**Self-driving parcel-locker van: product brief**

**Who and why**
- A rental firm leases small delivery vans to couriers. It wants a cabless, battery-electric van that drives to the customer, who opens one locker from the pavement.
- Couriers change weekly. Doors get slammed, kerbs get hit, and vans stand outdoors all year.

**Load and access**
- Payload 500 kg, at 25 kg per locker.
- At least 18 separately locked compartments, each taking a parcel of 300 x 125 x 750 mm.
- All openings between 0.6 and 1.7 m above the road, on the kerb side. They stay shut without power.

**Driving**
- 50 km/h on the level; start and park laden on a 20% slope.
- Stop laden from 50 km/h within 20 m.
- Turning circle 8.5 m; 100 mm of ground clearance laden.
- Four hours on a round averaging 2.5 kW.

**Limits**
- 3.1 m long, 1.2 m wide, 2.2 m high; 700 kg empty.
- IP55; -30 to 60 °C; salted roads.

**Must fit**
- The firm's swap battery: 76.8 V, 12.9 kWh, 125 kg, 1,006 x 860 x 150 mm. It slides along its 860 mm side. One person with a trolley changes it, pulling no more than 300 N.
- 220 V, 16 A depot sockets.

**Safety and service**
- A bystander can stop the van by hand, and it notices touching something ahead.
- A mechanic reaches computer and fuses in minutes, even with flat batteries. A passer-by does not.

**Business**
- 400 vans a year.
- Works cost up to €24,000 each; tooling up to €350,000 in all.
- The maker is a small vehicle builder that welds frames and fits bought running gear. It has no body press, and handles no piece longer than 3 m.

**Design reasoning**

I size for the brief's limits: 700 kg empty plus 500 kg, so 1,200 kg. On 20% the slope takes 2,310 N and rolling about 180 N. On a 255 mm tyre radius that is 2,490 x 0.255 = 635 N m at the axle. At 50 km/h the wheels turn at 520 rpm.

**Twenty doors on one side**

Doors on both flanks would halve the locker depth, double the latches and send customers into traffic. I run each locker across the body, with all doors on the right: four columns at 406 mm and five rows at 175 mm. Each opening is 334 x 140, and even the top row is about 840 deep.

Above 655 mm the sides lean in by 6 degrees, which keeps the high camera pods inside the body's width. The lean also pulls a door shut, with about 0.7 kg x 9.81 x 0.18 m x sin 6° = 0.13 N m. A 0.45 N m spring on the hinge pin overcomes that when the latch draws its bolt. The bolt is sprung, so a dead supply leaves the door locked.

The carcass is 5052 sheet, laser-cut: shelves 1.5 mm and partitions 2 mm, slotted through each other and stitch-welded. The slots locate shelves and partitions, which saves a large jig. Doors are folded pans 14 deep. Their hinge arms are bonded on in a jig that sets the 3 mm gaps.

**Frame around the battery**

The pack is the heaviest single item, so it goes low between the axles and slides out to the right under the lockers. PET strips carry it. At a friction of 0.2 the pull is 125 x 9.81 x 0.2 = 245 N. Angle keepers above it stop it tipping as it comes out.

A pressed floor would eat the tooling money, so the frame is sawn S355 box tube, MIG-welded in a jig. The two main rails are 40 x 80 x 3 and 2,607 long, within the 3 m limit. I take 800 kg between the suspension points, doubled for potholes: 7.85 kN on each rail. Over 1,960 mm the moment is 7,850 x 1,960 / 8 = 1.92 kN m. With a section modulus of about 13,000 mm³ that gives 147 MPa. A 60 mm high rail would reach about 225 MPa, too much at welds.

The wheel liners are 1 mm steel. Hung from the top alone they would be limp, and one could swing into the tyre and cut it. So both ends are welded to the frame as well: by 5 mm plates to the cage posts and the rear deck edges, and in front by a box tube from each main rail.

**One motor on a rigid axle**

Two direct-drive hub motors would each need some 320 N m on the slope, which makes them heavy and dear. One air-cooled 72 V motor gives 25 N m lasting and 80 N m at peak. With 95% efficiency the slope needs a ratio of at least 8.4, and the motor's 6,000 rpm allows at most 11.5. I choose 19:53 and 17:62, or 10.17:1, for about 770 N m at the axle. A single stage with the same 17-tooth, module 2.5 pinion would need a wheel 448 mm across, nearly touching the road.

The gears are case-hardened 16MnCr5. The final pinion is the worst loaded: 223 N m at a 22 mm radius is 10.1 kN. On a 30 mm face that is about 430 MPa at the tooth root at peak, and a third of it at rated torque. Both helices on the layshaft have the same hand, so their thrusts oppose: 2.7 less 1.1 kN. The more loaded roller bearing sees at most 9 kN, well under its static rating. Each half shaft carries 387 N m, or about 230 MPa in shear at its spline root.

The case is two A356 sand castings, milled at the joint and bearing seats. Low pattern cost suits 400 sets. The axle tubes are 60 x 4. With 3 kN on a wheel, doubled, and 192 mm from wheel to damper, they bend at 125 MPa. Three trailing arms and a Panhard rod locate the axle. The price of this simplicity is a 23 kg motor riding unsprung.

**Front end, steering and brakes**

Bought struts, hubs, discs and 14-inch wheels keep the cost down. The cast knuckle grips the strut's 36 mm spigot over 72 mm, in a slit boss closed by an M12 bolt. A plain bore with a cross screw would keep its play and rock. The bolt also lies in a groove of the spigot, so the strut can't pull out if the nut slackens. A kerb strike of an estimated 600 N m bends the spigot at 131 MPa, or at most 251 at the groove's 29 mm core; C45 yields above 300.

Turning both tyres at a standstill takes an estimated 140 N m. At full lock the 100 mm steering arm has a lever of 77 mm, so the rack needs 1.8 kN. The electric rack gives 3 kN lasting and goes from lock to lock in about two seconds.

Each caliper gives 500 N m, so the front pair brakes with 3.9 kN. Grip limits the unloaded rear to about 2.4 kN. Together that is 5.3 m/s² at 1,200 kg, or 18 m from 50 km/h. The rear calipers hold themselves for parking.

**Skin, eyes and the locked windscreen**

Injection tools for panels up to 2.1 m long would break the tooling budget. Large plastic panels are 3 mm ASA (polycarbonate for the panes), thermoformed or, where flat, cut from sheet; only small fittings such as lamp bezels are moulded. ASA moves far more than steel: from 20 to 60 °C a 1,581 mm sill grows about 5 mm against the frame. So 6 mm foam tape holds it, and the 3 mm gaps take up half the growth at each end. Sun heats dark panels further; the gaps they need are still to be worked out.

The lidar stands on a mast at 1.9 m to see over parked cars. The cap of the status ring around it hides the ground nearer than about 7 m, and the roof hides it to 13 m behind, so cameras, radars and ultrasonic sensors cover the near field. A contact strip runs across the front, and a stop button on the tail opens the battery contactors and sets the brakes.

The windscreen is the hatch to computer, fuses and 12 V battery. Bonding it like a car's would mean cutting it out for every fuse. Instead a steel pin at each corner locks into a catch. A key under the bumper pulls all four catches by cable, with no electricity. Ball studs keep the pane in place meanwhile.

**Cables and assembly**

Power units sit behind the lockers and the computer ahead of them; one loom runs between them under the deck. Hoses and motor cables reach the axle in slack loops. The welded frame gets its front suspension, then the complete drive axle, electrics, the locker module built aside, the skin, and last the doors and wheels. The roof unscrews from inside the top lockers to reach the lock boards.

**Check against the brief**

- Size: met, about 2.78 x 1.09 x 1.93 m over button, wheel covers and lidar. Empty mass: met by estimate, 630 kg.
- Lockers: met, 20, with openings from 0.67 to 1.51 m, and shut without power. Payload: met against yield by the sums above. The 40 x 40 x 2 crossmember over the rear dampers, 90 mm outside the rails, also holds with one wheel's load doubled: 7,100 x 90 / 3,470 mm³ = 184 MPa, against 355. A shelf under 25 kg, doubled, bends at about 80, against 190. The welds' fatigue life has to be worked out before release.
- Speed: met, at 5,290 motor rpm; rolling and an estimated 150 N of drag take 4.8 of its 7.5 kW. Slope: met; it needs 635 of the 770 N m that the motor gives for a short climb, and parking has 3.9 kN against 2.3, and nose down the rear tyres grip with an estimated 3.4.
- Stopping: about 18 m, to be tested. Brake pressure must build within 0.1 s, which adds up to 1.4 m, or the front calipers must be stronger.
- Turning circle: met. Lock angles of 40 and 37 degrees put the radius between 3.2 and 3.7 m, and the bumper's corner at 3.9, against 4.25.
- Ground clearance: met. Rails stand at 140 mm; even if the full payload settles the springs by 19 and the tyres squash by 10, about 110 remains.
- Running time: met with a new, warm pack, 12.9 / 2.5 = 5.2 hours; the firm must give its capacity when old or cold. Depot charging: met, 220 V and 16 A.
- Battery pull: 245 N, to be tested. That leaves 55 N to part the plug; if it needs more, rollers must replace the strips.
- Hand stop and touch sensing: provided. The 3 mm tail panel alone would give under a palm. So two steel cheeks stand 1 mm behind it, one on each side of the button, on a crossbar between the rear pillars. A push of 150 N bends this bar by about 0.3 mm. Whether a palm always latches the button is to be tested. Without drive the van would still roll, so the chassis board reads the button's second contact and has the brake actuator stop the van and set the parking brakes, on the 12 V battery.
- Access with flat batteries: met. The computer and the 12 V fuses lie behind the windscreen. The traction fuses lie behind the side hatch, whose latch needs current. So the mechanic's kit holds a 12 V pack that plugs onto the latch's lead in the nose, in place of the chassis board. The lead is 3.2 m of 0.5 mm² wire, which loses 2 A x 0.22 ohm = 0.45 V there and back and leaves the latch about 11.5 V. Without the key, a passer-by would have to break or lever out the windscreen.
- IP55: missed. Spray reaches the nose and power bay, so the electric units, the 220 V charger first, are bought to IP55, which costs more. Three things have still to be worked out. The side hatch needs a seal and a rim for it to press on, but its hinge arms cross the seal's line, so the hinges must change first. The chassis board needs a sealed box that lets the cables of its five plugs through. The SB, SMA and USB-C plugs, the bumper strip's bullet plugs, the inverter's ring terminals and the charging inlet's screw terminals need sealed kinds or covers. The model below has none of the three; no van goes out without them.
- Temperature, road salt and slammed doors: to be tested. Below 0 °C the LiFePO4 pack must not be charged, and the model has no heater: it needs one, or a warm depot.
- Cost and tooling: not costed; quotes are needed before release. Formed panels, tube, laser-cut sheet and bought running gear serve them.

Other weak spots stay open. Bonded panels are slow to replace after a knock; the firm has yet to say if it can wait. The arches leave 48 mm above the tyres, but struts and dampers can close by 58: they need bump stops, or the arches more room. Some cables run more than 400 mm between ties and need another.

design.py (build123d, millimetres) builds the pieces and their assembly, and ends with product, the parts list, where each made piece names the folder of its shop programs. Its other words: bodies: what moves as one, the first standing still; joins: how the copies of a body hold; joints: a tree, each at 0 in the pose drawn; stops: copies that meet at the end of a range; loops: pins that close a linkage; couples: gears, screws, belts and cables; rolls: how it runs on the floor; springs: their two ends; cables: drawn only; order: each copy with the way it comes from, and how far; show: about six seconds of the product at work; along: threaded on before the wire is fixed; carries: the load of its use; yearly: how many are made in a year; spec: the ratings, loads, sizes and flows of such a product; drives: what moves each axis; tools: tool points with their payload; harnesses: wires and cables with their ends, holds and runs, cut to length. Part 1 of 5:

FILE: design.py
"""Sizes are in the van's own axes: X forward, Y left, Z up, from the ground under the rear axle."""
import functools
import math
from itertools import accumulate

from build123d import *


X, Y, Z = Vector(1, 0, 0), Vector(0, 1, 0), Vector(0, 0, 1)
RIGHT, LEFT = SIDES = (-1, 1)
CUT, KEEP = Mode.SUBTRACT, Mode.INTERSECT

# ---- Main sizes
WHEELBASE, HALF_TRACK, TYRE_R, TYRE_W = 1860, 462, 255, 155
HALF_WIDTH, LEAN = 525, 6  # the sides stand upright to the waist and lean in above it
SKIRT_Z, SILL_Z, WAIST_Z, BELT_Z, EAVES_Z, ROOF_Z = 178, 492, 655, 842, 1526, 1625
NOSE_X, TAIL_X = 1796, 158  # seams ahead of and behind the lockers
GAP, WALL, BOND, BUTT = 3, 3, 0.1, 0.18  # shut line, formed panel, glue line, glued butt between two panels
ROOT_R = 2  # inside corners of mouldings
ARCH_R, ARCH_Z = 305, 253

# ---- Skin. Rows: height, tip, corner radius
NOSE_TAPER, NOSE_CROWN, TAIL_CROWN, ROUTER_SLANT = 1.5, 1900, 9000, 15
NOSE_ROWS = [(460, 2352, 215), (540, 2366, 212), (620, 2371, 208), (730, 2362, 204), (840, 2338, 198), (1145, 2256, 175), (1415, 2170, 146), (1560, 2116, 134)]
FASCIA_ROWS = [(195, 2344, 218), (255, 2344, 218), (310, 2330, 226), (400, 2341, 222), (465, 2353, 216), (510, 2360, 213)]
TAIL_ROWS = [(630, -376, 60), (1060, -362, 60), (1560, -322, 60)]
REAR_BUMPER_ROWS = [(270, -362, 50), (400, -376, 60), (680, -376, 60)]
# Roof rows: height, inset at the sides, inset at the end
CAP_TIP, ROOF_TIP, ROOF_HALF, ROOF_CORNER = 2166, -330, 438, 66
CAP_ROWS = [(1512, -1, -6), (1530, 0, 0), (1545, 4, 11), (1570, 16, 26), (1596, 48, 70), (1614, 100, 120), (1623, 165, 160), (ROOF_Z, 230, 190)]
ROOF_ROWS = [(1512, -1, -1), (1530, 0, 0), (1545, 4, 5), (1570, 16, 20), (1596, 48, 62), (1614, 100, 130), (1623, 165, 215), (ROOF_Z, 230, 290)]
# Mast rows: height, rear, front, half width, fullness
MAST_X, MAST_TOP, RING_R, RING_H, RING_WALL, RING_CAP_H = 1780, 1800, 101, 56, 4, 16
MAST_ROWS = [(1570, 1806, 1984, 94, 4), (1645, 1806, 1967, 86, 4), (1715, 1796, 1948, 83, 4), (1738, 1784, 1938, 84, 3.6), (1750, 1748, 1932, 91, 3),
             (1759, 1686, 1926, 101, 2.3), (1771, 1674, 1916, 105, 2.2), (1785, 1675, 1894, 104, 2.05), (MAST_TOP, 1677, 1883, 103, 2), (1850, 1683, 1868, 98, 2)]
GLASS_TOP, GLASS_FOOT, GLASS_TOP_HALF, GLASS_FOOT_HALF, GLASS_TOP_R, GLASS_FOOT_R = 1426, 622, 394, 438, 80, 120
LAMP_Y, LAMP_Z, LAMP_X, LAMP_D, BEZEL_D = 326, 728, 2282, 132, 170
SCREEN_X, SCREEN_Z, SCREEN_W, SCREEN_H = 1920, 1218, 118, 190
POD_X, POD_Z, POD_L, POD_OUT = 1925, 1492, 160, 40
POD_HOLE = (POD_X - 24, POD_Z - 19)
SIDE_SENSOR_X, SIDE_SENSOR_Z = 1921, 1432
VENT_X, VENT_Z, VENT_L, VENT_W, VENT_PITCH = 1942, 740, 110, 11, 26
MARKER_AT, PORT_AT, PORT_D, ARCH_SONAR_AT = (1585, 576), (329, 434), 104, (1501, 431)
FASCIA_SONAR_Y, FASCIA_SONAR_Z, FASCIA_SONAR_X, SONAR_HOLDER_D = 375, 398, 2290, 56
PLATE_X, PLATE_Z, PLATE_W, PLATE_H = 2362, 339, 440, 152
BUMPER_Z, BUMPER_TIP, BUMPER_HALF, BUMPER_CORNER, BUMPER_SWEEP = 220, 2338, 503, 205, 82
BUMPER_BAR = (20, 40, 2)
SKIRT_REAR_SEAM, SKIRT_FRONT_SEAM = [(399, SILL_Z), (409, 308), (435, 202), (437, SKIRT_Z)], [(1466, SILL_Z), (1466, 383), (1487, SKIRT_Z)]
SILL_TAIL_X, REAR_SEAM_X = 212, -285
COVER_R, CROSS_L, CROSS_W = 194, 310, 72
WHEEL_TURNS = {0: -12, WHEELBASE: 12}
TAIL_SEAM_Y, TAIL_LAMP_Y, TAIL_LAMP_Z, STOP_Z, REAR_CAMERA_Z = 360, 290, 800, 1150, 1460

# ---- Lockers. On the leaning side: u forward, v up the slope from the waist, w outward
COLUMNS, ROWS, COLUMN_PITCH, ROW_PITCH, GRID_X = 4, 5, 406, 175, 159.5
DOOR_W, DOOR_H, DOOR_DEEP, SHEET = COLUMN_PITCH - GAP, ROW_PITCH - GAP, 14, 1.5
HATCH_X, HATCH_H = -245, 443
PIVOT_IN, PIVOT_DEEP, DOOR_SWING = 10, 7.5, 100  # the hinge pin, from the door's front edge and face
FRAME_DEEP, FRAME_T, PARTITION_T, PARTITION_SET = 20, 5, 2, 10
LOCKER_X0, LOCKER_X1 = GRID_X - 22, NOSE_X - GAP
ARM_T, ARM_IN, ARM_LONG, PIN_D, PIN_HEAD = 5, 3, 392, 6, (9, 2)  # the hinge's arms, from the door's upper and lower edge, and its pin
HINGE_FOOT, HINGE_SCREWS, SPRING_GAP = (24, 5), [(-17, -50), (-17, 50)], 42
LATCH_SCREWS, LATCH_TRAVEL, LATCH_SET, STRIKER_T = [(-22, -64), (22, -64)], 7, 2, 4
WIRE_WAY = (17, -125)  # hole for the latch wires in each shelf, from the partition and the side
BOW_XS, BOW_L, BOW_FOOT, BOW_TOP = (230, 910, 1660, 1765), 360, 30, 60
LOCK_BOARD, CHASSIS_BOARD, BOARD_T, STANDOFF_H, MOUNT_H = (120, 70), (140, 100), 1.6, 8, 5

# ---- Frame
DECK_Z, RAIL_Y, RAIL_Z, RAIL_X0, RAIL_X1 = 650, 180, 570, -367, 2240
TAPE_T = 6  # foam tape lets the plastic panels grow and shrink on the steel
EDGE_Y, DECK_X0, DECK_X1 = HALF_WIDTH - WALL - TAPE_T - 20, -298, 1780
DAMPER_X, DAMPER_Y, DAMPER_LOW, DAMPER_HIGH = -100, 270, 225, 575
DECK_XS, BEARER_XS = (-260, DAMPER_X), (184, 590, 996, 1402, 1760)  # a bearer under each partition
CAGE_XS, CAGE_Z, SUBFRAME_Y, SUBFRAME_Z = (410, 1468), 200, 95, 160
HOOP_XS, HOOP_TOP, PILLAR_DEEP = (-263, 1814), 1490, WALL + TAPE_T
PILLAR_Y = HALF_WIDTH - (PILLAR_DEEP + 15) / math.cos(math.radians(LEAN)) + (WAIST_Z - DECK_Z) * math.tan(math.radians(LEAN))
PLATE_T, LUG_T, LUG_REACH, EYE_W = 2.5, 5, 35, 40
BULKHEAD_X, LINER_R, LINER_Y, LINER_W, LINER_SWEEP = HOOP_XS[1] + 15, 335, 396, 112, 150
# Box tubes: wide, high, wall, long, and the mitres at both ends
MAIN_RAIL = (40, 80, 3, RAIL_X1 - RAIL_X0)
END_CROSSMEMBER = (40, 80, 3, 2 * RAIL_Y - 40)
DECK_EDGE = (40, 40, 2, DECK_X1 - DECK_X0)
DECK_CROSSMEMBER = (40, 40, 2, 2 * EDGE_Y - 40)
CAGE_CROSSMEMBER = (40, 40, 3, 2 * EDGE_Y + 24)  # its right end clears the flap's heel
CAGE_SILL = (40, 40, 3, CAGE_XS[1] - CAGE_XS[0] - 40)
OUTER_POST = (40, 40, 2, DECK_Z - CAGE_Z - 60)
INNER_POST = (40, 40, 3, RAIL_Z - CAGE_Z - 60)
LINK_CROSSMEMBER = (40, 40, 3, EDGE_Y - RAIL_Y - 40)
PANHARD_POST = (60, 40, 3, RAIL_Z - 40 - TYRE_R - LUG_REACH)
SUBFRAME_RAIL = (40, 40, 3, RAIL_X1 - CAGE_XS[1] + 20)
FRONT_POST = (40, 40, 3, RAIL_Z - SUBFRAME_Z - 60)
BUMPER_STAY = (40, 40, 2, BUMPER_TIP - RAIL_X1 - 12.5, 0, -2.9)
PILLAR_FOOT = (30, 30, 2, 100)
PILLAR = (30, 30, 2, (HOOP_TOP - DECK_Z) / math.cos(math.radians(LEAN)), -LEAN, -LEAN)
HEADER = (30, 30, 2, 850)
MAST_POST = (30, 30, 2, MAST_TOP - 14 - HOOP_TOP)
FRONT_LINER_HANGER = (30, 30, 2, DECK_Z - 30 - ARCH_Z - LINER_R - 1)
REAR_LINER_HANGER = (30, 30, 2, DECK_Z - 40 - ARCH_Z - LINER_R - 1)
BRACE_TILT, BRACE_SWEEP = 40, 25  # where the brace lies on the front liner, in degrees above the arch's centre, and its slope down from the rail
FRONT_LINER_BRACE = (30, 30, 2, 280 / math.cos(math.radians(BRACE_SWEEP)), -BRACE_SWEEP, -BRACE_SWEEP)
STOP_BAR_Z = STOP_Z + 70  # clear of the stop button's plug
STOP_CROSSBAR = (30, 30, 2, 2 * (PILLAR_Y - (STOP_BAR_Z - DECK_Z) * math.tan(math.radians(LEAN)) - 15 / math.cos(math.radians(LEAN))), LEAN, -LEAN)
BATTERY_X, BATTERY_Y, BATTERY_Z = (436, 1442), (-420, 440), (230, 380)
BATTERY_LOCK_AT, FLAP_HINGE_XS, FLAP_Y, FLAP_Z, FLAP_LATCH_AT, FLAP_SWING = (-340, 245), (600, 1300), 7 - HALF_WIDTH, 192, (950, 478), 100

# ---- Running gear
TRAVEL, KINGPIN, BALL_Y, ARM_Y, ARM_SPAN = 50, 12, 402, SUBFRAME_Y + 20 + LUG_REACH, 200
SOCKET, SPRING_SEAT, STRUT_BALL, STRUT_TOP, TOWER_T = (150, 222), 370, 578, 588, 6  # along the strut, from the ball joint
SPRING_WIRE, SPRING_D, SPRING_FITTED = 12, 101, 180
RACK_BACK, RACK_Z, RACK_BALL_Y, TIE_BALL_Y, RACK_TRAVEL = 100, 220, 195, 388, 62  # full lock: 40 degrees inside, 37 outside
HUB_Y, HUB_FACE, HUB_SCREWS, CALIPER_SCREWS = 420, 478, 68, [(78, -48), (78, 48)]
LINK_L, LINK_X, LINK_ZS, LINK_RISE, LINK_T = 375, CAGE_XS[0] - 20 - LUG_REACH, (CAGE_Z, 390), 15, 20
PANHARD_X, PANHARD_L = -140, 520
# The gear case: X runs from the axle to the motor, Z along the axle to the left
CASE_TILT, CASE_HALF, CASE_ROOM, CASE_WALL, CASE_SIDE, CASE_FLANGE, HELIX = 25, 80, 55, 7, 12, 12, 15
FIRST_STAGE, FINAL_STAGE = (2, 19, 53), (2.5, 17, 62)  # module, pinion, wheel
FIRST_Z, FINAL_Z = (22, 44), (-43, -13)
LAYSHAFT_X = FINAL_STAGE[0] * sum(FINAL_STAGE[1:]) / 2 / math.cos(math.radians(HELIX))
MOTOR_X = LAYSHAFT_X + FIRST_STAGE[0] * sum(FIRST_STAGE[1:]) / 2 / math.cos(math.radians(HELIX))
SPLINE, SHAFT_D, SHAFT_Y, SPLINE_L = (1, 23), 25, 16, (36, 62)
TUBE_D, TUBE_WALL, FLANGE_T = 60, 4, 12

# ---- Electric units: long, wide, high, and the place on their plate
INVERTER, POWER_BOX, CHARGER, CONVERTER = (240, 190, 90, (-90, 330)), (240, 170, 100, (-90, 90)), (240, 170, 85, (-90, -140)), (200, 130, 65, (-110, -350))
COMPUTER, FUSE_BOX, ROUTER = (280, 200, 80, (0, 1220)), (170, 100, 55, (200, 930)), (130, 90, 35, (290, 1220))
SMALL_BATTERY, BRAKE_ACTUATOR, CHASSIS_BOARD_AT = (220, 90, 170, (2080, 100)), (220, 120, 92, (2080, -90)), (-190, 940)


# ======== Features that many pieces share
def sin(degrees):
    return math.sin(math.radians(degrees))


def cos(degrees):
    return math.cos(math.radians(degrees))


def tan(degrees):
    return math.tan(math.radians(degrees))


def ring(radius, count, start=0, about=(0, 0)):
    """Places on a bolt circle."""
    return [(about[0] + radius * cos(start + 360 * k / count), about[1] + radius * sin(start + 360 * k / count)) for k in range(count)]


def grid(along, across):
    """The four corners of a hole pattern."""
    return [(a * along / 2, b * across / 2) for a in SIDES for b in SIDES]


def outline(*corners):
    """A sketch through corners (u, v), or (u, v, radius) where one is rounded."""
    area = sum(a[0] * b[1] - b[0] * a[1] for a, b in zip(corners, corners[1:] + corners[:1]))
    with BuildSketch(mode=Mode.PRIVATE) as sketch:
        Polygon(*[c[:2] for c in corners][::1 if area > 0 else -1], align=None)
        for u, v, radius in (c for c in corners if len(c) > 2):
            fillet(sketch.vertices().sort_by_distance((u, v, 0))[0], radius)
    return sketch.sketch


def pad(length, width, radius=0, at=(0, 0)):
    """A sketch of a rectangle with round corners; a radius of half the width gives a slot."""
    with BuildSketch(mode=Mode.PRIVATE) as sketch, Locations(at):
        if 2 * radius == min(length, width):
            SlotOverall(max(length, width), 2 * radius, rotation=90 * (width > length))
        elif radius:
            RectangleRounded(length, width, radius)
        else:
            Rectangle(length, width)
    return sketch.sketch


def disc(d, at=(0, 0)):
    with BuildSketch(mode=Mode.PRIVATE) as sketch, Locations(at):
        Circle(d / 2)
    return sketch.sketch


def prism(sketch, start, end, on=Plane.XY, mode=Mode.ADD, taper=0):
    """Extrudes a sketch between two heights over a plane."""
    extrude(on.offset(start) * sketch, end - start, dir=on.z_dir, taper=taper, mode=mode)


def block(x0, x1, y0, y1, z0, z1, mode=Mode.ADD):
    with Locations(((x0 + x1) / 2, (y0 + y1) / 2, (z0 + z1) / 2)):
        Box(abs(x1 - x0), abs(y1 - y0), abs(z1 - z0), mode=mode)


def bosses(d, start, end, places=((0, 0),), on=Plane.XY, mode=Mode.ADD):
    with Locations(*[on.location * Pos(u, v, (start + end) / 2) for u, v in places]):
        Cylinder(d / 2, abs(end - start), mode=mode)


def holes(d, start, end, places=((0, 0),), on=Plane.XY):
    bosses(d, start, end, places, on, CUT)


def turned(*profile, on=Plane.XY, mode=Mode.ADD):
    """Revolves corners (radius, height) about a plane's normal."""
    revolve(on.location * (Plane.XZ * outline(*profile)), Axis(on.origin, on.z_dir), mode=mode)


def ball(radius, at=(0, 0, 0), mode=Mode.ADD):
    with Locations(at):
        Sphere(radius, mode=mode)


def stand(origin, way, across=None):
    """Places a piece with its Z along a way."""
    return Plane(origin, x_dir=across, z_dir=way).location


def box_section(wide, high, wall):
    return pad(wide, high, 2 * wall) - pad(wide - 2 * wall, high - 2 * wall, wall)


def box_tube(wide, high, wall, long, start=0, end=0):
    """A sawn box tube along Z."""
    with BuildPart() as tube:
        prism(box_section(wide, high, wall), -10, long + 10)
        split(bisect_by=Plane((0, 0, 0), z_dir=(-tan(start), 0, 1)), keep=Keep.TOP)
        split(bisect_by=Plane((0, 0, long), z_dir=(-tan(end), 0, 1)), keep=Keep.BOTTOM)
    return tube.part


def pierced(sketch, *patterns):
    """A sketch less patterns (diameter, places) of round holes."""
    with BuildSketch(mode=Mode.PRIVATE) as blank:
        add(sketch)
        for d, places in patterns:
            with Locations(*places):
                Circle(d / 2, mode=CUT)
    return blank.sketch


def folded(thick, base, flanges=(), radius=0):
    """Sheet on z = 0. A flange (a, b, angle, sketch) bends from the edge a to b, which has the base on its left; its sketch starts at b, past the bend."""
    with BuildPart() as sheet:
        prism(base, 0, thick)
        for a, b, angle, sketch in flanges:
            edge = Plane((*b, 0), Vector(*a) - Vector(*b), Z)
            axis = Axis((*b, thick + radius if angle > 0 else -radius), edge.x_dir * math.copysign(1, angle))
            long = math.dist(a, b)
            revolve(edge.location * (Plane.XZ * pad(long, thick, 0, (long / 2, thick / 2))), axis, abs(angle))
            add(extrude(edge * sketch, thick, dir=Z, mode=Mode.PRIVATE).rotate(axis, abs(angle)))
    return sheet.part


def strip(long, high):
    return pad(long, high, 0, (long / 2, high / 2))


def toothed(module, count, helix=0, backlash=0.15, more=0):
    """A sketch of involute teeth with a pressure angle of 20 degrees, one of them on X."""
    pitch, press = module * count / 2 / cos(helix), math.atan(tan(20) / cos(helix))
    base, root, tip = pitch * math.cos(press), pitch - 1.25 * module + more, pitch + module + more

    def point(r, k, hand):
        roll = math.acos(min(base / r, 1))
        a = 2 * math.pi * k / count + hand * (math.pi / 2 / count - backlash / 2 / pitch + math.tan(press) - press - math.tan(roll) + roll)
        return Vector(r * math.cos(a), r * math.sin(a))
    foot, edges = max(base, root), []
    for k in range(count):
        for hand in SIDES:
            edges.append(Edge.make_three_point_arc(*[point(r, k, hand) for r in (foot, (foot + tip) / 2, tip)]))
            edges += [Edge.make_line(point(root, k, hand), point(foot, k, hand))] if foot > root else []
        edges += [Edge.make_line(point(tip, k, -1), point(tip, k, 1)), Edge.make_line(point(root, k, 1), point(root, k + 1, -1))]
    return Face(Wire(edges))


def tip_radius(module, count):
    return module * (count / 2 / cos(HELIX) + 1)


def lead_of(module, count):
    return math.pi * module * count / sin(HELIX)


def helical_teeth(module, count, hand, start, end):
    twist = hand * 360 * (end - start) / lead_of(module, count)
    section = Pos(0, 0, start) * Rot(0, 0, -twist / 2) * toothed(module, count, HELIX)
    add(Solid.extrude_linear_with_rotation(section, (0, 0, start), (0, 0, end - start), twist))


# ======== The skin
def half_width(z):
    return HALF_WIDTH - tan(LEAN) * max(z - WAIST_Z, 0)


def ease(value, start, end):
    t = min(max((value - start) / (end - start), 0), 1)
    return t * t * (3 - 2 * t)


def faired(rows, count):
    """Rows at even steps on smooth curves through the given ones."""
    steps = [math.hypot(b[0] - a[0], max(abs(v - u) for u, v in zip(a[1:], b[1:]))) for a, b in zip(rows, rows[1:])]
    rates = [[(v - u) / h for u, v in zip(a, b)] for a, b, h in zip(rows, rows[1:], steps)]
    slopes = [rates[0], *([2 * p * q / (p + q) if p * q > 0 else 0 for p, q in zip(a, b)] for a, b in zip(rates, rates[1:])), rates[-1]]
    out = []
    for i in range(count):
        s, k = i * sum(steps) / (count - 1), 0
        while k < len(steps) - 1 and s > steps[k]:
            s, k = s - steps[k], k + 1
        t, h = s / steps[k], steps[k]
        out.append([(1 + 2 * t) * (1 - t) ** 2 * a + t * (1 - t) ** 2 * h * p + t * t * (3 - 2 * t) * b + t * t * (t - 1) * h * q
                    for a, b, p, q in zip(rows[k], rows[k + 1], slopes[k], slopes[k + 1])])
    return out


def corner_of(reach, half, corner, crown, taper=0):
    """Where a plan's corner arc has its centre, and the angle at which it meets the crowned end."""
    angle = 0
    for _ in range(8):
        x = reach - crown + (crown - corner) * cos(angle)
        y = half - x * tan(taper) - corner / cos(taper)
        angle = math.degrees(math.asin(y / (crown - corner)))
    return x, y, angle


def plan(z, seam, tip, half, corner, crown, taper=0, steps=(6, 8)):
    """Points round one end of the body at a height: flank, corner, crowned end, corner, flank."""
    way, reach = math.copysign(1, tip - seam), abs(tip - seam)
    x, y, angle = corner_of(reach, half, corner, crown, taper)
    points = [(reach - crown + crown * cos(angle * k / steps[0]), crown * sin(angle * k / steps[0])) for k in range(steps[0])]
    points += [(x + corner * cos(a), y + corner * sin(a)) for a in (angle + (90 - taper - angle) * k / steps[1] for k in range(steps[1] + 1))]
    points += [(-120, half + 120 * tan(taper))]
    return [Vector(seam + way * u, way * v, z) for u, v in [(u, -v) for u, v in points[:0:-1]] + points]


def heading(line, k):
    chords = [b - a for a, b in zip(line[max(k - 1, 0):k + 1], line[max(k - 1, 0) + 1:k + 2])]
    return sum((c / c.length ** 2 for c in chords), Vector())


def sunk(rows, depth, axis):
    """The same rows of points a depth under the surface; each row stays square to the axis."""
    out, columns = [], list(zip(*rows))
    for i, row in enumerate(rows):
        normals = [heading(row, k).cross(heading(columns[k], i)).normalized() for k in range(len(row))]
        drop = depth * sum(n.dot(axis) for n in normals) / len(row)
        flats = [n - axis * n.dot(axis) for n in normals]
        out.append([p - axis * drop - f * ((depth - drop * n.dot(axis)) / f.length ** 2) for p, n, f in zip(row, normals, flats)])
    return out


def end_body(rows, depth):
    """Lofts plans into one end of the body, a depth under its skin."""
    marks = [0, *accumulate((b - a).length for a, b in zip(rows[0][1:-2], rows[0][2:-1]))]
    wires = []
    for p in sunk(rows, depth, Z):
        bow = Edge.make_spline(p[1:-1], [(p[1] - p[0]).normalized(), (p[-1] - p[-2]).normalized()], parameters=marks, scale=False)
        wires.append(Wire([Edge.make_line(p[0], p[1]), bow, Edge.make_line(p[-2], p[-1]), Edge.make_line(p[-1], p[0])]))
    return Solid.make_loft(wires)


@functools.cache
def nose_body(depth=0):
    def half(z):  # the crease at the waist fades out on the nose
        return half_width(z) - tan(LEAN) * max(40 - abs(z - WAIST_Z), 0) ** 2 / 160
    return end_body([plan(z, NOSE_X, tip, half(z), corner, NOSE_CROWN, NOSE_TAPER) for z, tip, corner in faired(NOSE_ROWS, 28)], depth)


@functools.cache
def fascia_body(depth=0):
    def relief(p):  # a raised brow over the recess for the number plate
        brow = ease(p.Z, 405, 440) * (1 - ease(p.Z, 450, 505)) * (1 - ease(abs(p.Y) - 0.8 * (p.Z - 440), 305, 350))
        recess = (1 - ease(p.Z, 400, 440)) * ease(p.Z, 235, 290) * (1 - ease(abs(p.Y) + 0.3 * (p.Z - 420), 255, 310))
        return p + X * (9 * brow - 13 * recess)
    return end_body([[relief(p) for p in plan(z, NOSE_X, tip, HALF_WIDTH, corner, NOSE_CROWN, NOSE_TAPER, (16, 18))] for z, tip, corner in faired(FASCIA_ROWS, 30)], depth)


@functools.cache
def tail_body(depth=0):
    return end_body([plan(z, TAIL_X, tip, HALF_WIDTH - tan(LEAN) * (z - WAIST_Z), corner, TAIL_CROWN, steps=(14, 6)) for z, tip, corner in faired(TAIL_ROWS, 6)], depth)


@functools.cache
def rear_bumper_body(depth=0):
    return end_body([plan(z, DECK_X0, tip, HALF_WIDTH, corner, TAIL_CROWN, NOSE_TAPER, steps=(14, 6)) for z, tip, corner in faired(REAR_BUMPER_ROWS, 9)], depth)


@functools.cache
def cap_body(depth=0):
    return end_body([plan(z, NOSE_X, CAP_TIP - end, ROOF_HALF - side, 150 - side / 4, NOSE_CROWN - 4 * side) for z, side, end in faired(CAP_ROWS, 24)], depth)


@functools.cache
def roof_body(depth=0):
    return end_body([plan(z, NOSE_X, ROOF_TIP + end, ROOF_HALF - side, ROOF_CORNER, TAIL_CROWN, steps=(12, 6)) for z, side, end in faired(ROOF_ROWS, 24)], depth)


@functools.cache
def skirt_body(depth=0):
    """The right skirt: it falls in toward a bowed crease, and steps out again under it."""
    rows = []
    for x in range(330, 1600, 40):
        full = ease(x, 435, 600) * (1 - ease(x, 1170, 1455))
        crease = 286 + 48 * full
        section = [(150, 0), (190, 0), (225, 0), (242, 0), (254, 2), ((248 + crease) / 2, 13), (crease - 6, 24), (crease + 8, 24), (crease + 26, 13), (crease + 44, 8), (440, 1), (465, 0), (490, 0), (520, 0)]
        rows.append([Vector(x, -HALF_WIDTH + dent * full, z) for z, dent in section[::-1]])
    wires = []
    for p in sunk(rows, depth, X):
        back = [p[-1], Vector(p[-1].X, 40 - HALF_WIDTH, p[-1].Z), Vector(p[0].X, 40 - HALF_WIDTH, p[0].Z), p[0]]
        wires.append(Wire([Edge.make_spline(p, parameters=[-q.Z for q in rows[13]]), *map(Edge.make_line, back, back[1:])]))
    return Solid.make_loft(wires)


@functools.cache
def mast_body(depth=0):
    rows, angles = [], range(0, 360, 10)
    for z, rear, front, half, full in faired(MAST_ROWS, 30):
        radii = [(abs(cos(a)) ** full + abs(sin(a)) ** full) ** (-1 / full) for a in angles]
        radii = [0.9 * r + 0.1 for r in radii]  # no face is quite flat
        rows.append([Vector((rear + front) / 2 + (front - rear) / 2 * r * cos(a), half * r * sin(a), z) for a, r in zip(angles, radii)])
    wires, columns = [], list(zip(*rows))
    for i, row in enumerate(rows):
        points = [p - (row[(k + 1) % len(row)] - row[k - 1]).cross(heading(columns[k], i)).normalized() * depth for k, p in enumerate(row)]
        wires.append(Wire([Edge.make_spline(points, periodic=True, parameters=list(range(len(row) + 1)))]))
    return Solid.make_loft(wires) & Solid.make_box(400, 400, MAST_TOP - ROOF_Z - BOND - 2 * depth, Plane((MAST_X - 150, -200, ROOF_Z + BOND + depth)))


def flank(side, x=0, z=WAIST_Z, taper=0):
    """The plane of the leaning side at a place, with its normal outward."""
    origin = (x, side * (half_width(z) - tan(taper) * (x - NOSE_X)), z)
    return Plane(origin, Vector(1, -side * tan(taper), 0) * -side, (tan(taper), side, tan(LEAN)))


def routed(side, x, z):
    """The plane that an opening in the nose's flank is cut from: the spindle slants past the other flank."""
    return Plane(flank(side, x, z, NOSE_TAPER).origin, (-cos(ROUTER_SLANT), side * sin(ROUTER_SLANT), 0), (sin(ROUTER_SLANT), side * cos(ROUTER_SLANT), 0))


def panel(body, x0, x1, z0, z1, depth=0, across=(-600, 600)):
    """One wall of a skin body, between seams."""
    add(body(depth))
    block(x0, x1, *across, z0, z1, KEEP)
    add(body(depth + WALL), mode=CUT)


def glass_outline(more=0):
    top, foot = (GLASS_TOP + more, GLASS_TOP_R + more), (GLASS_FOOT - more, GLASS_FOOT_R + more)
    return outline((-GLASS_FOOT_HALF - more, *foot), (GLASS_FOOT_HALF + more, *foot), (GLASS_TOP_HALF + more, *top), (-GLASS_TOP_HALF - more, *top))


def left_hand(part, about=Plane.XZ):
    with BuildPart() as other:
        add(mirror(part, about, mode=Mode.PRIVATE))
    return other.part


SIDE = flank(RIGHT)  # the plane of the locker doors


# ======== Panels
CAMERA_TAILS, SCREEN_OPENING, MAST_OPENING, REBATE = [(0, GLASS_TOP + 23), (0, EAVES_Z - 24)], (SCREEN_W + 22, SCREEN_H + 24, 8), (110, 120, 20, (1877, 0)), 20
FLANK_HOLES, FLANK_HOLE_D = [POD_HOLE, (SIDE_SENSOR_X, SIDE_SENSOR_Z)], 25
MAST_MOUTH = (2 * RING_R - 14, (MAST_X, 0))


def make_upper_nose():
    with BuildPart() as nose:
        panel(nose_body, NOSE_X, 2400, BELT_Z + 1, EAVES_Z)
        prism(glass_outline(GAP), 1900, 2400, Plane.YZ, CUT)
        holes(20, 2000, 2400, CAMERA_TAILS, Plane.YZ)
        prism(pad(*SCREEN_OPENING), -40, 40, routed(RIGHT, SCREEN_X, SCREEN_Z), CUT)
        for side in SIDES:
            for spot in FLANK_HOLES:
                holes(FLANK_HOLE_D, -20, 20, on=flank(side, *spot, NOSE_TAPER))
    return nose.part


def make_lower_nose():
    with BuildPart() as nose:
        panel(nose_body, NOSE_X, 2400, SILL_Z - 2, BELT_Z - 1)
        prism(glass_outline(GAP), 1900, 2400, Plane.YZ, CUT)
        for side in SIDES:
            holes(2 * ARCH_R, -100, 100, on=routed(side, WHEELBASE, ARCH_Z))
            for k in (-1, 0, 1):
                prism(pad(VENT_L, VENT_W, VENT_W / 2), -30, 30, routed(side, VENT_X, VENT_Z + k * VENT_PITCH), CUT)
    return nose.part


def make_windscreen():
    with BuildPart() as pane:
        panel(nose_body, 1900, 2400, BELT_Z + 1.5, EAVES_Z)
        prism(glass_outline(), 1800, 2500, Plane.YZ, KEEP)
    return pane.part


LAMPS = [(side * LAMP_Y, LAMP_Z) for side in SIDES]


def make_lamp_panel():
    with BuildPart() as pane:
        panel(nose_body, 1900, 2400, SILL_Z, BELT_Z - 1.5)
        prism(glass_outline(), 1800, 2500, Plane.YZ, KEEP)
        holes(BEZEL_D - 2 * BOND, 2100, 2400, LAMPS, Plane.YZ)
    return pane.part


# The windscreen is the hatch to all that lies in the nose. Ball studs set it in its rebate, and a steel pin in a catch locks each corner.
# The catches lie behind the glazing frame, and open only by cables from a key lock under the bumper
GLASS_BAND, CLIP_HOLE, EDGE_SEAL = 42, 24, 3.8  # the shut line squeezes the seal by a fifth
GLASS_CLIPS, GLASS_CATCHES = ([(side * y, z) for z in (BELT_Z + GLASS_BAND / 2, GLASS_TOP - GLASS_BAND / 2) for side in SIDES] for y in (85, 255))
PIN_FOOT, PIN_NECK, PIN_BARB, CATCH_SLOT = (20, 44, 10), 8, 16, (48, CLIP_HOLE, CLIP_HOLE / 2)
CATCH_L, CATCH_FACE, CATCH_BORE, CATCH_TRAVEL, SLIDE_L, SLIDE_Z = 70, -WALL - 0.5, 22, 16, 46, (-9.2, -6.2)
BOWDEN_D, FERRULE = 5, (7, 8)
KEY_LOCK, KEY_LOCK_SCREWS, KEY_BARREL, KEY_TURN, KEY_DRUM = (56, 32, 48), [(-20, 0), (20, 0)], 19, 90, (20, 29, 45)
KEY_LOCK_CABLES, KEY_BEND_Z = [(-KEY_DRUM[0] / 2, z) for z in (41, 33)], 80


@functools.cache
def behind_glass(y, z):
    """On the inside of the windscreen, with Z outward."""
    point, out = nose_body(WALL).find_intersection_points(Axis((2500, y, z), -X))[0]
    return stand(point, out, Z - out * out.Z)


def make_glass_stud():
    with BuildPart() as stud:
        turned((0, -BOND), (10, -BOND), (10, -1.6), (2.5, -1.6), (2.5, -10.5), (0, -10.5))
        ball(4, (0, 0, -10.5))
    return stud.part


def make_glass_socket():
    top = -WALL - 2 * BOND
    with BuildPart() as socket:
        turned((5, top), (17, top), (17, top - 2), (8, top - 2), (8, -17), (0, -17), (0, -10.5), (3.3, -10.5), (3.3, top - 3))
        ball(4, (0, 0, -10.5), CUT)
    return socket.part


def make_glass_pin():
    under = SLIDE_Z[0] - 0.3
    with BuildPart() as pin:
        prism(pad(*PIN_FOOT), -2 - 2 * BOND, -2 * BOND)
        turned((0, -2), (PIN_NECK / 2, -2), (PIN_NECK / 2, under), (PIN_BARB / 2, under), (PIN_BARB / 2, under - 2), (PIN_NECK / 2, under - 5), (0, under - 5))
    return pin.part


def slide_outline(travel=0, more=0):
    return pad(SLIDE_L + travel + 2 * more, 30 + 2 * more, 2, (travel / 2 - CATCH_TRAVEL / 2, 0))


def make_glass_catch():
    # X is the pull of its cable. A pull on the pin presses its flange onto the back of the frame
    with BuildPart() as catch:
        prism(pad(CATCH_L, 60, 8), CATCH_FACE - 2, CATCH_FACE)
        prism(pad(CATCH_L, 36, 4), -18, CATCH_FACE - 2)
        bosses(FERRULE[0], -CATCH_L / 2 - FERRULE[1], CATCH_L / 2 + FERRULE[1], [(0, SLIDE_Z[0])], Plane.YZ)
        holes(BOWDEN_D + 0.2, -CATCH_L, CATCH_L, [(0, SLIDE_Z[0])], Plane.YZ)
        holes(CATCH_BORE, -16, CATCH_FACE)
        prism(slide_outline(CATCH_TRAVEL, 0.03), SLIDE_Z[0] - 0.05, SLIDE_Z[1] + 0.05, mode=CUT)
    return catch.part


def make_catch_slide():
    # its spring holds the narrow end of the keyhole under the pin's head
    with BuildPart() as slide:
        prism(slide_outline(), *SLIDE_Z)
        prism(pad(CATCH_TRAVEL + PIN_NECK + 2, PIN_NECK + 2, PIN_NECK / 2 + 1, (-CATCH_TRAVEL / 2, 0)), *SLIDE_Z, mode=CUT)
        holes(CATCH_BORE, *SLIDE_Z, [(-CATCH_TRAVEL, 0)])
    return slide.part


def make_key_lock():
    (long, wide, high), (drum, low, top) = KEY_LOCK, KEY_DRUM
    with BuildPart() as lock:
        prism(pad(long, wide, 5), 0, high)
        bosses(KEY_BARREL, -8, 0)
        bosses(FERRULE[0], -wide / 2 - FERRULE[1], 0, KEY_LOCK_CABLES, Plane.XZ)
        holes(BOWDEN_D + 0.2, -wide, 0, KEY_LOCK_CABLES, Plane.XZ)
        holes(13.1, -8, low)
        holes(drum + BOWDEN_D + 0.2, low - 0.05, top + 0.05)
        block(-3.03, 12, -3.03, 12, 17.95, 24.05, CUT)  # a quarter turn for the plug's lug
        holes(5, 0, 12, KEY_LOCK_SCREWS)
    return lock.part


def make_key_lock_plug():
    with BuildPart() as plug:
        bosses(13, -8, KEY_DRUM[1])
        bosses(*KEY_DRUM)  # it winds up both cables
        block(0, 11, -3, 3, 18, 24)
        block(-4, 4, -1.2, 1.2, -8, 14, CUT)  # keyway
    return plug.part


def make_right_glass_seal():
    with BuildPart() as seal:
        panel(nose_body, 1900, 2400, BELT_Z - 1.5, EAVES_Z, across=(-600, 0))
        prism(glass_outline(EDGE_SEAL) - glass_outline(), 1800, 2500, Plane.YZ, KEEP)
    return seal.part


def make_left_glass_seal():
    return left_hand(make_right_glass_seal())


def make_glass_foot_seal():
    with BuildPart() as seal:
        panel(nose_body, 1900, 2400, BELT_Z + 1.5 - EDGE_SEAL, BELT_Z + 1.5)
        prism(glass_outline(), 1800, 2500, Plane.YZ, KEEP)
    return seal.part


def frame_window():
    low, high = BELT_Z + GLASS_BAND, GLASS_TOP - GLASS_BAND
    return outline((-380, low, 40), (380, low, 40), (322, high, 40), (-322, high, 40))


def make_glazing_frame():
    # bonded behind both nose panels, it is the rebate for both panes
    with BuildPart() as frame:
        panel(nose_body, 1900, 2400, SILL_Z, EAVES_Z, WALL + BOND)
        prism(glass_outline(REBATE), 1800, 2500, Plane.YZ, KEEP)
        prism(frame_window(), 1900, 2400, Plane.YZ, CUT)
        holes(BEZEL_D + 2, 2100, 2400, LAMPS, Plane.YZ)
        holes(30, 2000, 2400, CAMERA_TAILS[:1], Plane.YZ)
        holes(CLIP_HOLE, 2000, 2400, GLASS_CLIPS, Plane.YZ)
        for spot in GLASS_CATCHES:
            prism(pad(*CATCH_SLOT, spot), 2000, 2400, Plane.YZ, CUT)
    return frame.part


def make_roof_cap():
    with BuildPart() as cap:
        panel(cap_body, NOSE_X, 2400, EAVES_Z + GAP, 1700)
        prism(pad(*MAST_OPENING), 1590, 1700, mode=CUT)
    return cap.part


def make_roof():
    with BuildPart() as roof:
        panel(roof_body, -500, NOSE_X - GAP, EAVES_Z + GAP, 1700)
    return roof.part


def make_eaves_seal():
    # inside the roof's rim, squeezed by 30 % on the tops of the walls
    def rim(inset):
        reach, half, corner = NOSE_X - ROOF_TIP - inset, ROOF_HALF - inset, ROOF_CORNER - inset
        x, y, angle = corner_of(reach, half, corner, TAIL_CROWN)
        left = [Vector(NOSE_X - GAP, half), *[Vector(NOSE_X - x - corner * cos(a), y + corner * sin(a)) for a in (90, 45, angle)]]
        right = [Vector(p.X, -p.Y) for p in left]
        arcs = [Edge.make_three_point_arc(*three) for three in (left[1:], (left[3], (NOSE_X - reach, 0), right[3]), right[1:])]
        return Face(Wire([*arcs, *map(Edge.make_line, (left[1], left[0], right[0]), (left[0], right[0], right[1]))]))
    with BuildPart() as seal:
        prism(rim(WALL + BOND) - rim(WALL + 12), EAVES_Z - 2.6, EAVES_Z + 5.4)
    return seal.part


def make_roof_seam_seal():
    with BuildPart() as seal:
        panel(roof_body, NOSE_X - GAP, NOSE_X - GAP + EDGE_SEAL, EAVES_Z + GAP, 1700)
    return seal.part


def hatch_opening():
    return outline((HATCH_X - GAP, HATCH_H + 2 * GAP, 6), (200, HATCH_H + 2 * GAP), (200, -40), (HATCH_X - GAP, -40))


def make_right_quarter(hatch=True):
    with BuildPart() as quarter:
        panel(tail_body, -500, TAIL_X, WAIST_Z, EAVES_Z, across=(-600, -TAIL_SEAM_Y))
        if hatch:
            prism(hatch_opening(), -20, 20, SIDE, CUT)
    return quarter.part


def make_left_quarter():
    return left_hand(make_right_quarter(hatch=False))


@functools.cache
def on_tail(y, z):
    """On the outside of the tail, with Z outward and X up."""
    point, out = tail_body().find_intersection_points(Axis((-500, y, z), X))[0]
    return stand(point, out, Z - out * out.Z)


TAIL_HOLES = [(22.25, side * TAIL_LAMP_Y, TAIL_LAMP_Z) for side in SIDES] + [(22.5, 0, STOP_Z), (18.25, 0, REAR_CAMERA_Z)]


def make_tail_panel():
    with BuildPart() as tail:
        panel(tail_body, -500, 0, WAIST_Z, EAVES_Z, across=(BUTT - TAIL_SEAM_Y, TAIL_SEAM_Y - BUTT))
        for d, y, z in TAIL_HOLES:
            holes(d, -10, 10, on=Plane(on_tail(y, z)))
    return tail.part


def make_rear_bumper():
    with BuildPart() as bumper:
        panel(rear_bumper_body, -500, REAR_SEAM_X - GAP, 340, WAIST_Z - GAP)
    return bumper.part


FASCIA_SONARS = [(side * FASCIA_SONAR_Y, FASCIA_SONAR_Z) for side in SIDES]


def make_front_fascia():
    with BuildPart() as fascia:
        panel(fascia_body, 2000, 2400, BUMPER_Z + BUMPER_BAR[1] / 2 + BOND, SILL_Z - 2 - BUTT)
        for side in SIDES:
            holes(2 * ARCH_R, -100, 100, on=routed(side, WHEELBASE, ARCH_Z))
        holes(SONAR_HOLDER_D - 2 * BOND, 2200, 2400, FASCIA_SONARS, Plane.YZ)
    return fascia.part


def shifted(seam, by):
    return [(x + by, z) for x, z in seam]


def skirt_outline():
    return outline(*shifted(SKIRT_REAR_SEAM, GAP / 2), *shifted(SKIRT_FRONT_SEAM, -GAP / 2)[::-1])


@functools.cache
def make_battery_flap():
    with BuildPart() as skirt:
        add(skirt_body())
        prism(skirt_outline(), HALF_WIDTH - 35, 600, Plane.XZ, KEEP)
        add(skirt_body(WALL), mode=CUT)
    return skirt.part


def make_left_skirt():
    return left_hand(make_battery_flap())


def make_sill():
    with BuildPart() as sill:
        low, high = SILL_Z + GAP, WAIST_Z - GAP
        prism(outline((SILL_TAIL_X, high), (402, low, 90), (NOSE_X - GAP, low), (NOSE_X - GAP, high)), 0, WALL)
        holes(2 * ARCH_R, 0, WALL, [(WHEELBASE, ARCH_Z)])
        holes(20, 0, WALL, [MARKER_AT])
    return sill.part


def make_front_arch_panel():
    with BuildPart() as arch:
        prism(outline(*shifted(SKIRT_FRONT_SEAM, GAP / 2), (1700, SKIRT_Z), (1700, SILL_Z)), 0, WALL)
        holes(2 * ARCH_R, 0, WALL, [(WHEELBASE, ARCH_Z)])
        holes(22, 0, WALL, [ARCH_SONAR_AT])
    return arch.part


def rear_arch_body(depth=0):
    """The right side round the rear wheel, with the flare of its arch."""
    face, shift = HALF_WIDTH - depth, depth * tan(11)
    with BuildPart(mode=Mode.PRIVATE) as body:
        block(REAR_SEAM_X - 30, 470, -face, 30 - HALF_WIDTH, SKIRT_Z - 30, WAIST_Z + 30)
        turned((0, face - 5), (ARCH_R + 55 - shift, face - 5), (ARCH_R + 55 - shift, face), (ARCH_R + 30 - shift, face + 10, 20 - depth), (0, face + 10), on=Plane((0, 0, ARCH_Z), X, -Y))
    return body.part


def rear_arch_outline():
    with BuildSketch(mode=Mode.PRIVATE) as sketch:
        add(outline((REAR_SEAM_X, WAIST_Z - GAP), (SILL_TAIL_X - 5, WAIST_Z - GAP), *shifted(SKIRT_REAR_SEAM, -GAP / 2), (0, SKIRT_Z), (0, 385), (REAR_SEAM_X, 385)))
        with Locations((0, ARCH_Z)):
            Circle(ARCH_R, mode=CUT)
    return sketch.sketch


def make_right_rear_arch(port=True):
    with BuildPart() as arch:
        add(rear_arch_body())
        prism(rear_arch_outline(), HALF_WIDTH - 20, 600, Plane.XZ, KEEP)
        add(rear_arch_body(WALL), mode=CUT)
        if port:
            holes(PORT_D + 4, 500, 600, [PORT_AT], Plane.XZ)
    return arch.part


def make_left_rear_arch():
    return left_hand(make_right_rear_arch(port=False))


def make_mast_shell():
    with BuildPart() as mast:
        add(mast_body())
        add(mast_body(WALL), mode=CUT)
        prism(disc(*MAST_MOUTH), MAST_TOP - WALL - 1, MAST_TOP, mode=CUT)
        prism(pad(*MAST_OPENING), ROOF_Z, ROOF_Z + WALL + 1, mode=CUT)
    return mast.part


# ======== Fittings on the outside
def make_status_ring():
    with BuildPart() as band:
        bosses(2 * RING_R, 0, RING_H)
        holes(2 * (RING_R - RING_WALL), 0, RING_H)
    return band.part


RING_CAP = [(49, RING_CAP_H - 3), (RING_R - 3.5, RING_CAP_H - 3, 9), (RING_R - 3, 0), (RING_R, 0), (RING_R - 0.6, RING_CAP_H, 12), (49, RING_CAP_H)]


CAP_POSTS, CAP_POST_H, CAP_WELL_R = ring(74, 3, 60), 60, 7.5  # the cap unscrews, and the lidar lifts out on its seat


def cap_wells(more=0):
    """The sunk seats of the cap's screws; grown by more, they blend into its underside."""
    floor, top, r = CAP_POST_H + WALL - RING_H - more, RING_CAP_H - more, CAP_WELL_R + 0.6 * more
    mouth = [(r + 0.3, top, WALL / 2), (r + WALL, top), (r + WALL, top + 1), (0, top + 1)] if more else [(r + 0.3, top), (0, top)]
    with BuildPart(mode=Mode.PRIVATE) as wells:
        for x, y in CAP_POSTS:
            turned((0, floor), (r, floor, ROOT_R + r - CAP_WELL_R), *mouth, on=Plane((x, y, 0)))
    return wells.part


def make_ring_cap():
    with BuildPart() as cap:
        turned(*RING_CAP)
        add(cap_wells(WALL))
        add(cap_wells(), mode=CUT)
        holes(8.3, 0, RING_CAP_H, CAP_POSTS)
    return cap.part


def make_cap_post():
    with BuildPart() as post:
        prism(hexagon(10), 0, CAP_POST_H)
        bosses(6, -10, 0)
        holes(6, CAP_POST_H - 12, CAP_POST_H)
    return post.part


LIDAR_SCREWS = ring(44, 3, 60)


def make_lidar_housing():
    with BuildPart() as housing:
        turned((0, 0), (55, 0), (55, 66, 3), (8, 66), (8, 124), (48, 124), (48, 130, 4), (0, 132))
        holes(5, 0, 12, LIDAR_SCREWS)
    return housing.part


def make_lidar_rotor():
    with BuildPart() as rotor:
        turned((8.05, 66.3), (47, 66.3), (47, 123.7), (8.05, 123.7))
        holes(24, 44, 48, [(-15, 96), (15, 96)], Plane.YZ)
    return rotor.part


def pod_plan(inset=0):
    half, out = POD_L / 2 - inset, POD_OUT - inset
    return outline((-half, 0), (half, 0), (half - 6, out, 30 - inset), (6 - half, out, 30 - inset))


POD_LEVEL = Plane((0, 0, 0), -X, Y)
POD_CAMERA, POD_LENS, PIN_DRAFT = Plane((-24, -19, 14), X, Z), 18.5, 0.55


def pod_body(depth=0, low=-36, high=32):
    """The pod a depth under its skin, between two heights; its ends have 1 degree of draft."""
    with BuildPart(mode=Mode.PRIVATE) as body:
        prism(pod_plan(depth), -7, 40, POD_LEVEL)
        loft([POD_LEVEL.offset(-36) * pod_plan(12 + depth), POD_LEVEL.offset(-7) * pod_plan(depth)])
        prism(outline((low, 0), (high, 0), (high - 50 * tan(1), 50), (low + 50 * tan(1), 50)), -100, 100, Plane.YZ, KEEP)
    return body.part


def rounded_pod(depth, radius):
    """The pod a depth under its skin, with the edges of both ends rounded."""
    with BuildPart(mode=Mode.PRIVATE) as body:
        add(pod_body(depth, depth - 36, 32 - depth))
        ends = body.faces().sort_by(Axis.Y)
        fillet([edge for face in (ends[0], ends[-1]) for edge in face.edges().sort_by(Axis.Z)[1:]], radius)
    return body.part


def pod_skin():
    return rounded_pod(0, WALL)


def pod_hollow():
    return rounded_pod(WALL, ROOT_R)


def make_right_camera_pod():
    with BuildPart() as pod:
        add(pod_skin())
        add(pod_hollow(), mode=CUT)
        prism(disc(POD_LENS), 0, 40, POD_CAMERA, CUT, PIN_DRAFT)
    return pod.part


def make_left_camera_pod():
    return left_hand(make_right_camera_pod(), Plane.YZ)


def make_pod_visor():
    with BuildPart() as visor:
        add(pod_body(-1.5, -5, 29))
        prism(pod_plan(), -7, 32, POD_LEVEL, CUT)
    return visor.part


def make_pod_camera():
    with BuildPart() as camera:
        turned((0, 2), (9, 2), (9, 22), (7, 22), (4, 24), (0, 24.5))
    return camera.part


def shield(inset=0):
    return outline((inset - 36, 22 - inset, 3), (inset - 36, inset - 38, 34 - inset), (36 - inset, inset - 38, 34 - inset), (36 - inset, 22 - inset, 3))


def make_side_sensor():
    with BuildPart() as sensor:
        prism(shield(), 0, 5)
        bosses(20, -16, 0)
    return sensor.part

def make_side_sensor_window():
    with BuildPart() as window:
        prism(shield(4), 5, 9)
        fillet(window.edges().group_by(Axis.Z)[-1], 2.5)
    return window.part


def bezel_hollow():
    with BuildPart(mode=Mode.PRIVATE) as hollow:
        prism(pad(SCREEN_W + 42, SCREEN_H + 54, 18), 0, 5, taper=20)
        prism(pad(SCREEN_W + 8, SCREEN_H + 8, 10), -5, 0, Plane((0, 0, 0), X, -Z), CUT, 3)
    return hollow.part


def make_screen_bezel():
    with BuildPart() as bezel:
        prism(pad(SCREEN_W + 49, SCREEN_H + 61, 22), 0, 2)
        prism(pad(SCREEN_W + 49, SCREEN_H + 61, 22), 2, 8, taper=20)
        fillet(bezel.edges().group_by(Axis.Z)[-1], 3)
        loft([pad(SCREEN_W, SCREEN_H, 6), Pos(0, 0, 8) * pad(SCREEN_W + 1, SCREEN_H + 1, 6.5)], mode=CUT)
        add(bezel_hollow(), mode=CUT)
    return bezel.part


def make_touchscreen():
    with BuildPart() as screen:
        prism(pad(SCREEN_W + 16, SCREEN_H + 16, 8), -26, 0)
        prism(pad(SCREEN_W - 1, SCREEN_H - 1, 6), 0, 6)
        prism(pad(SCREEN_W - 16, SCREEN_H - 18, 2), 1, 6, mode=CUT)
    return screen.part


LAMP_SCREWS, BEZEL_PARTING = ring(75, 3, 90), ROOT_R + 0.5  # the bezel is widest past its rounded heel


@functools.cache
def make_right_lamp_bezel():
    on, r = Plane((LAMP_X, -LAMP_Y, LAMP_Z), Y, X), BEZEL_D / 2
    with BuildPart() as bezel:
        turned((LAMP_D / 2 + 0.3, -WALL), (r + 0.1, -WALL, ROOT_R + WALL), (r + 0.1, BEZEL_PARTING), (r - 1.1, 90), (r - 2.6, 90), (r - 4, 0, ROOT_R), (LAMP_D / 2 + 0.3, 0), on=on)
        for u, v in LAMP_SCREWS:
            turned((1.7, -16), (4, -16), (4.3, -WALL, WALL / 4), (5.05, -WALL), (5.05, -1), (1.5, -1), (1.5, -WALL), on=Plane(on.location * Pos(u, v)))
        add(nose_body(-2), mode=KEEP)
    return bezel.part


def make_left_lamp_bezel():
    return left_hand(make_right_lamp_bezel())


def make_headlamp():
    with BuildPart() as lamp:
        r = LAMP_D / 2
        turned((0, -62), (40, -62), (r - 5, -19), (r + 16, -19), (r + 16, -16), (r, -16), (r, 24, 3), (r - 10, 24, 3), (r - 10, 8), (0, 8))
        holes(4.5, -19, -16, LAMP_SCREWS)
    return lamp.part


def make_headlamp_lens():
    with BuildPart() as lens:
        turned((0, 8), (54.8, 8), (54.8, 18), (38, 20), (30, 30, 15), (0, 34))
    return lens.part


def make_tail_lamp():
    with BuildPart() as lamp:
        turned((0, -20), (11, -20), (11, BOND), (56, BOND), (56, 18, 5), (0, 22))
    return lamp.part


def make_side_marker():
    with BuildPart() as marker:
        turned((0, -16), (10, -16), (10, 0), (22, 0), (22, 7, 5), (0, 11))
    return marker.part


def make_sonar():
    with BuildPart() as sonar:
        turned((0, -26), (11, -26), (11, 0), (14, 0), (13, 2.5), (8, 2.5), (8, 1.5), (0, 1.5))
    return sonar.part


def make_sonar_holder():
    with BuildPart() as holder:
        r = SONAR_HOLDER_D / 2
        turned((r - WALL, -34), (r + 0.1, -34), (r - 0.35, 12, 8), (11, 12), (11, 9), (r - WALL - 0.45, 9, 5))
    return holder.part


DOME_CAMERA_AT = (2153, 0, EAVES_Z - 2)
DOME_NECK_D, DOME_NECK_L = 18, 14


def make_dome_camera_hood():
    with BuildPart() as hood:
        x, _, z = DOME_CAMERA_AT
        loft([Plane.XY.offset(z - 30) * pad(70, 64, 16, (x - 12, 0)), Plane.XY.offset(z) * pad(66, 104, 16, (x - 19, 0))])
        add(nose_body(-BOND), mode=CUT)
        holes(DOME_NECK_D + 0.2, z - 30, z - 29 + DOME_NECK_L, [(x + 7, 0)])
        holes(14, 2100, x + 7, [(0, EAVES_Z - 22)], Plane.YZ)
    return hood.part


def make_dome_camera():
    with BuildPart() as camera:
        turned((0, -20), (14, -20, 13), (14, 0), (DOME_NECK_D / 2, 0), (DOME_NECK_D / 2, DOME_NECK_L), (0, DOME_NECK_L))
    return camera.part


def make_brow_window():
    with BuildPart() as window:
        prism(outline((-80, GLASS_TOP + 5, 3), (80, GLASS_TOP + 5, 3), (62, GLASS_TOP + 41, 8), (-62, GLASS_TOP + 41, 8)), 2100, 2200, Plane.YZ)
        add(nose_body(-2), mode=KEEP)
        add(nose_body(-BOND), mode=CUT)
        holes(18.3, 2100, 2200, CAMERA_TAILS[:1], Plane.YZ)
    return window.part


def make_road_camera():
    with BuildPart() as camera:
        prism(pad(30, 30, 4), -46, -20)
        turned((0, -20), (9, -20), (9, 2), (7, 2), (4, 4), (0, 4.5))
    return camera.part


def make_number_plate():
    with BuildPart() as plate:
        prism(pad(PLATE_W, PLATE_H, 8), 0, SHEET)
    return plate.part


def make_plate_holder():
    with BuildPart() as holder:
        on = Plane((PLATE_X, 0, PLATE_Z + 4), Y, -X)
        prism(pad(320, 110, 10), 0, 60, on, taper=0.7)
        prism(pad(313.4, 103.4, 6.7), -60, 0, -on, CUT, 0.7)
        add(fascia_body(-BOND), mode=CUT)
    return holder.part


def bumper_path(out=0):
    """The bumper's centre line in plan, or a line a distance outside it."""
    x, y, angle = corner_of(BUMPER_TIP, BUMPER_HALF, BUMPER_CORNER, NOSE_CROWN)
    left = [Vector(x + (BUMPER_CORNER + out) * cos(a), y + (BUMPER_CORNER + out) * sin(a)) for a in (angle, 45, BUMPER_SWEEP)]
    right = [Vector(p.X, -p.Y) for p in left[::-1]]
    return Wire([Edge.make_three_point_arc(*three) for three in (right, (right[2], (BUMPER_TIP + out, 0), left[0]), left)])


def make_bumper_bar():
    wide, high, wall = BUMPER_BAR
    path = bumper_path()
    with BuildPart() as bar:
        sweep(Plane(path @ 0, Z, path % 0) * box_section(high, wide, wall), path)
        holes(16, BUMPER_TIP - wide, BUMPER_TIP + wide, on=Plane.YZ)  # for the strip's lead
    return bar.part


def make_bumper_strip():
    path = bumper_path(BUMPER_BAR[0] / 2 + 16)
    with BuildPart() as strip:
        with BuildSketch(Plane.XY.offset(-28)):
            SlotArc(path, 32)
        extrude(amount=56, dir=Z)
        fillet(strip.edges().group_by(Axis.Z)[0] + strip.edges().group_by(Axis.Z)[-1], 15)
    return strip.part


# ======== Wheels. Z is the axle, outward; z = 0 is the middle of the tyre
def make_tyre():
    half, r = TYRE_W / 2, TYRE_R
    outer = [(178, 57), (196, 57), (198, half - 6), (222, half + 1, 40), (r - 4, half - 6, 16)]
    grooves = [corner for z in (42, 14) for corner in ((r - z / 42, z + 3), (r - 7, z + 2), (r - 7, z - 2), (r - (z - 14) / 42, z - 3))]
    inner = [(r - 15, half - 14, 14), (215, half - 8), (198, 48), (178, 46)]
    with BuildPart() as tyre:
        turned(*outer, *grooves, *[(c[0], -c[1], *c[2:]) for c in (inner + outer + grooves)[::-1]], *inner)
        with PolarLocations(r, 48), Locations((0, 0, 65), (0, 0, -65)):
            Box(22, 4, 30, mode=CUT)  # shoulder grooves
    return tyre.part
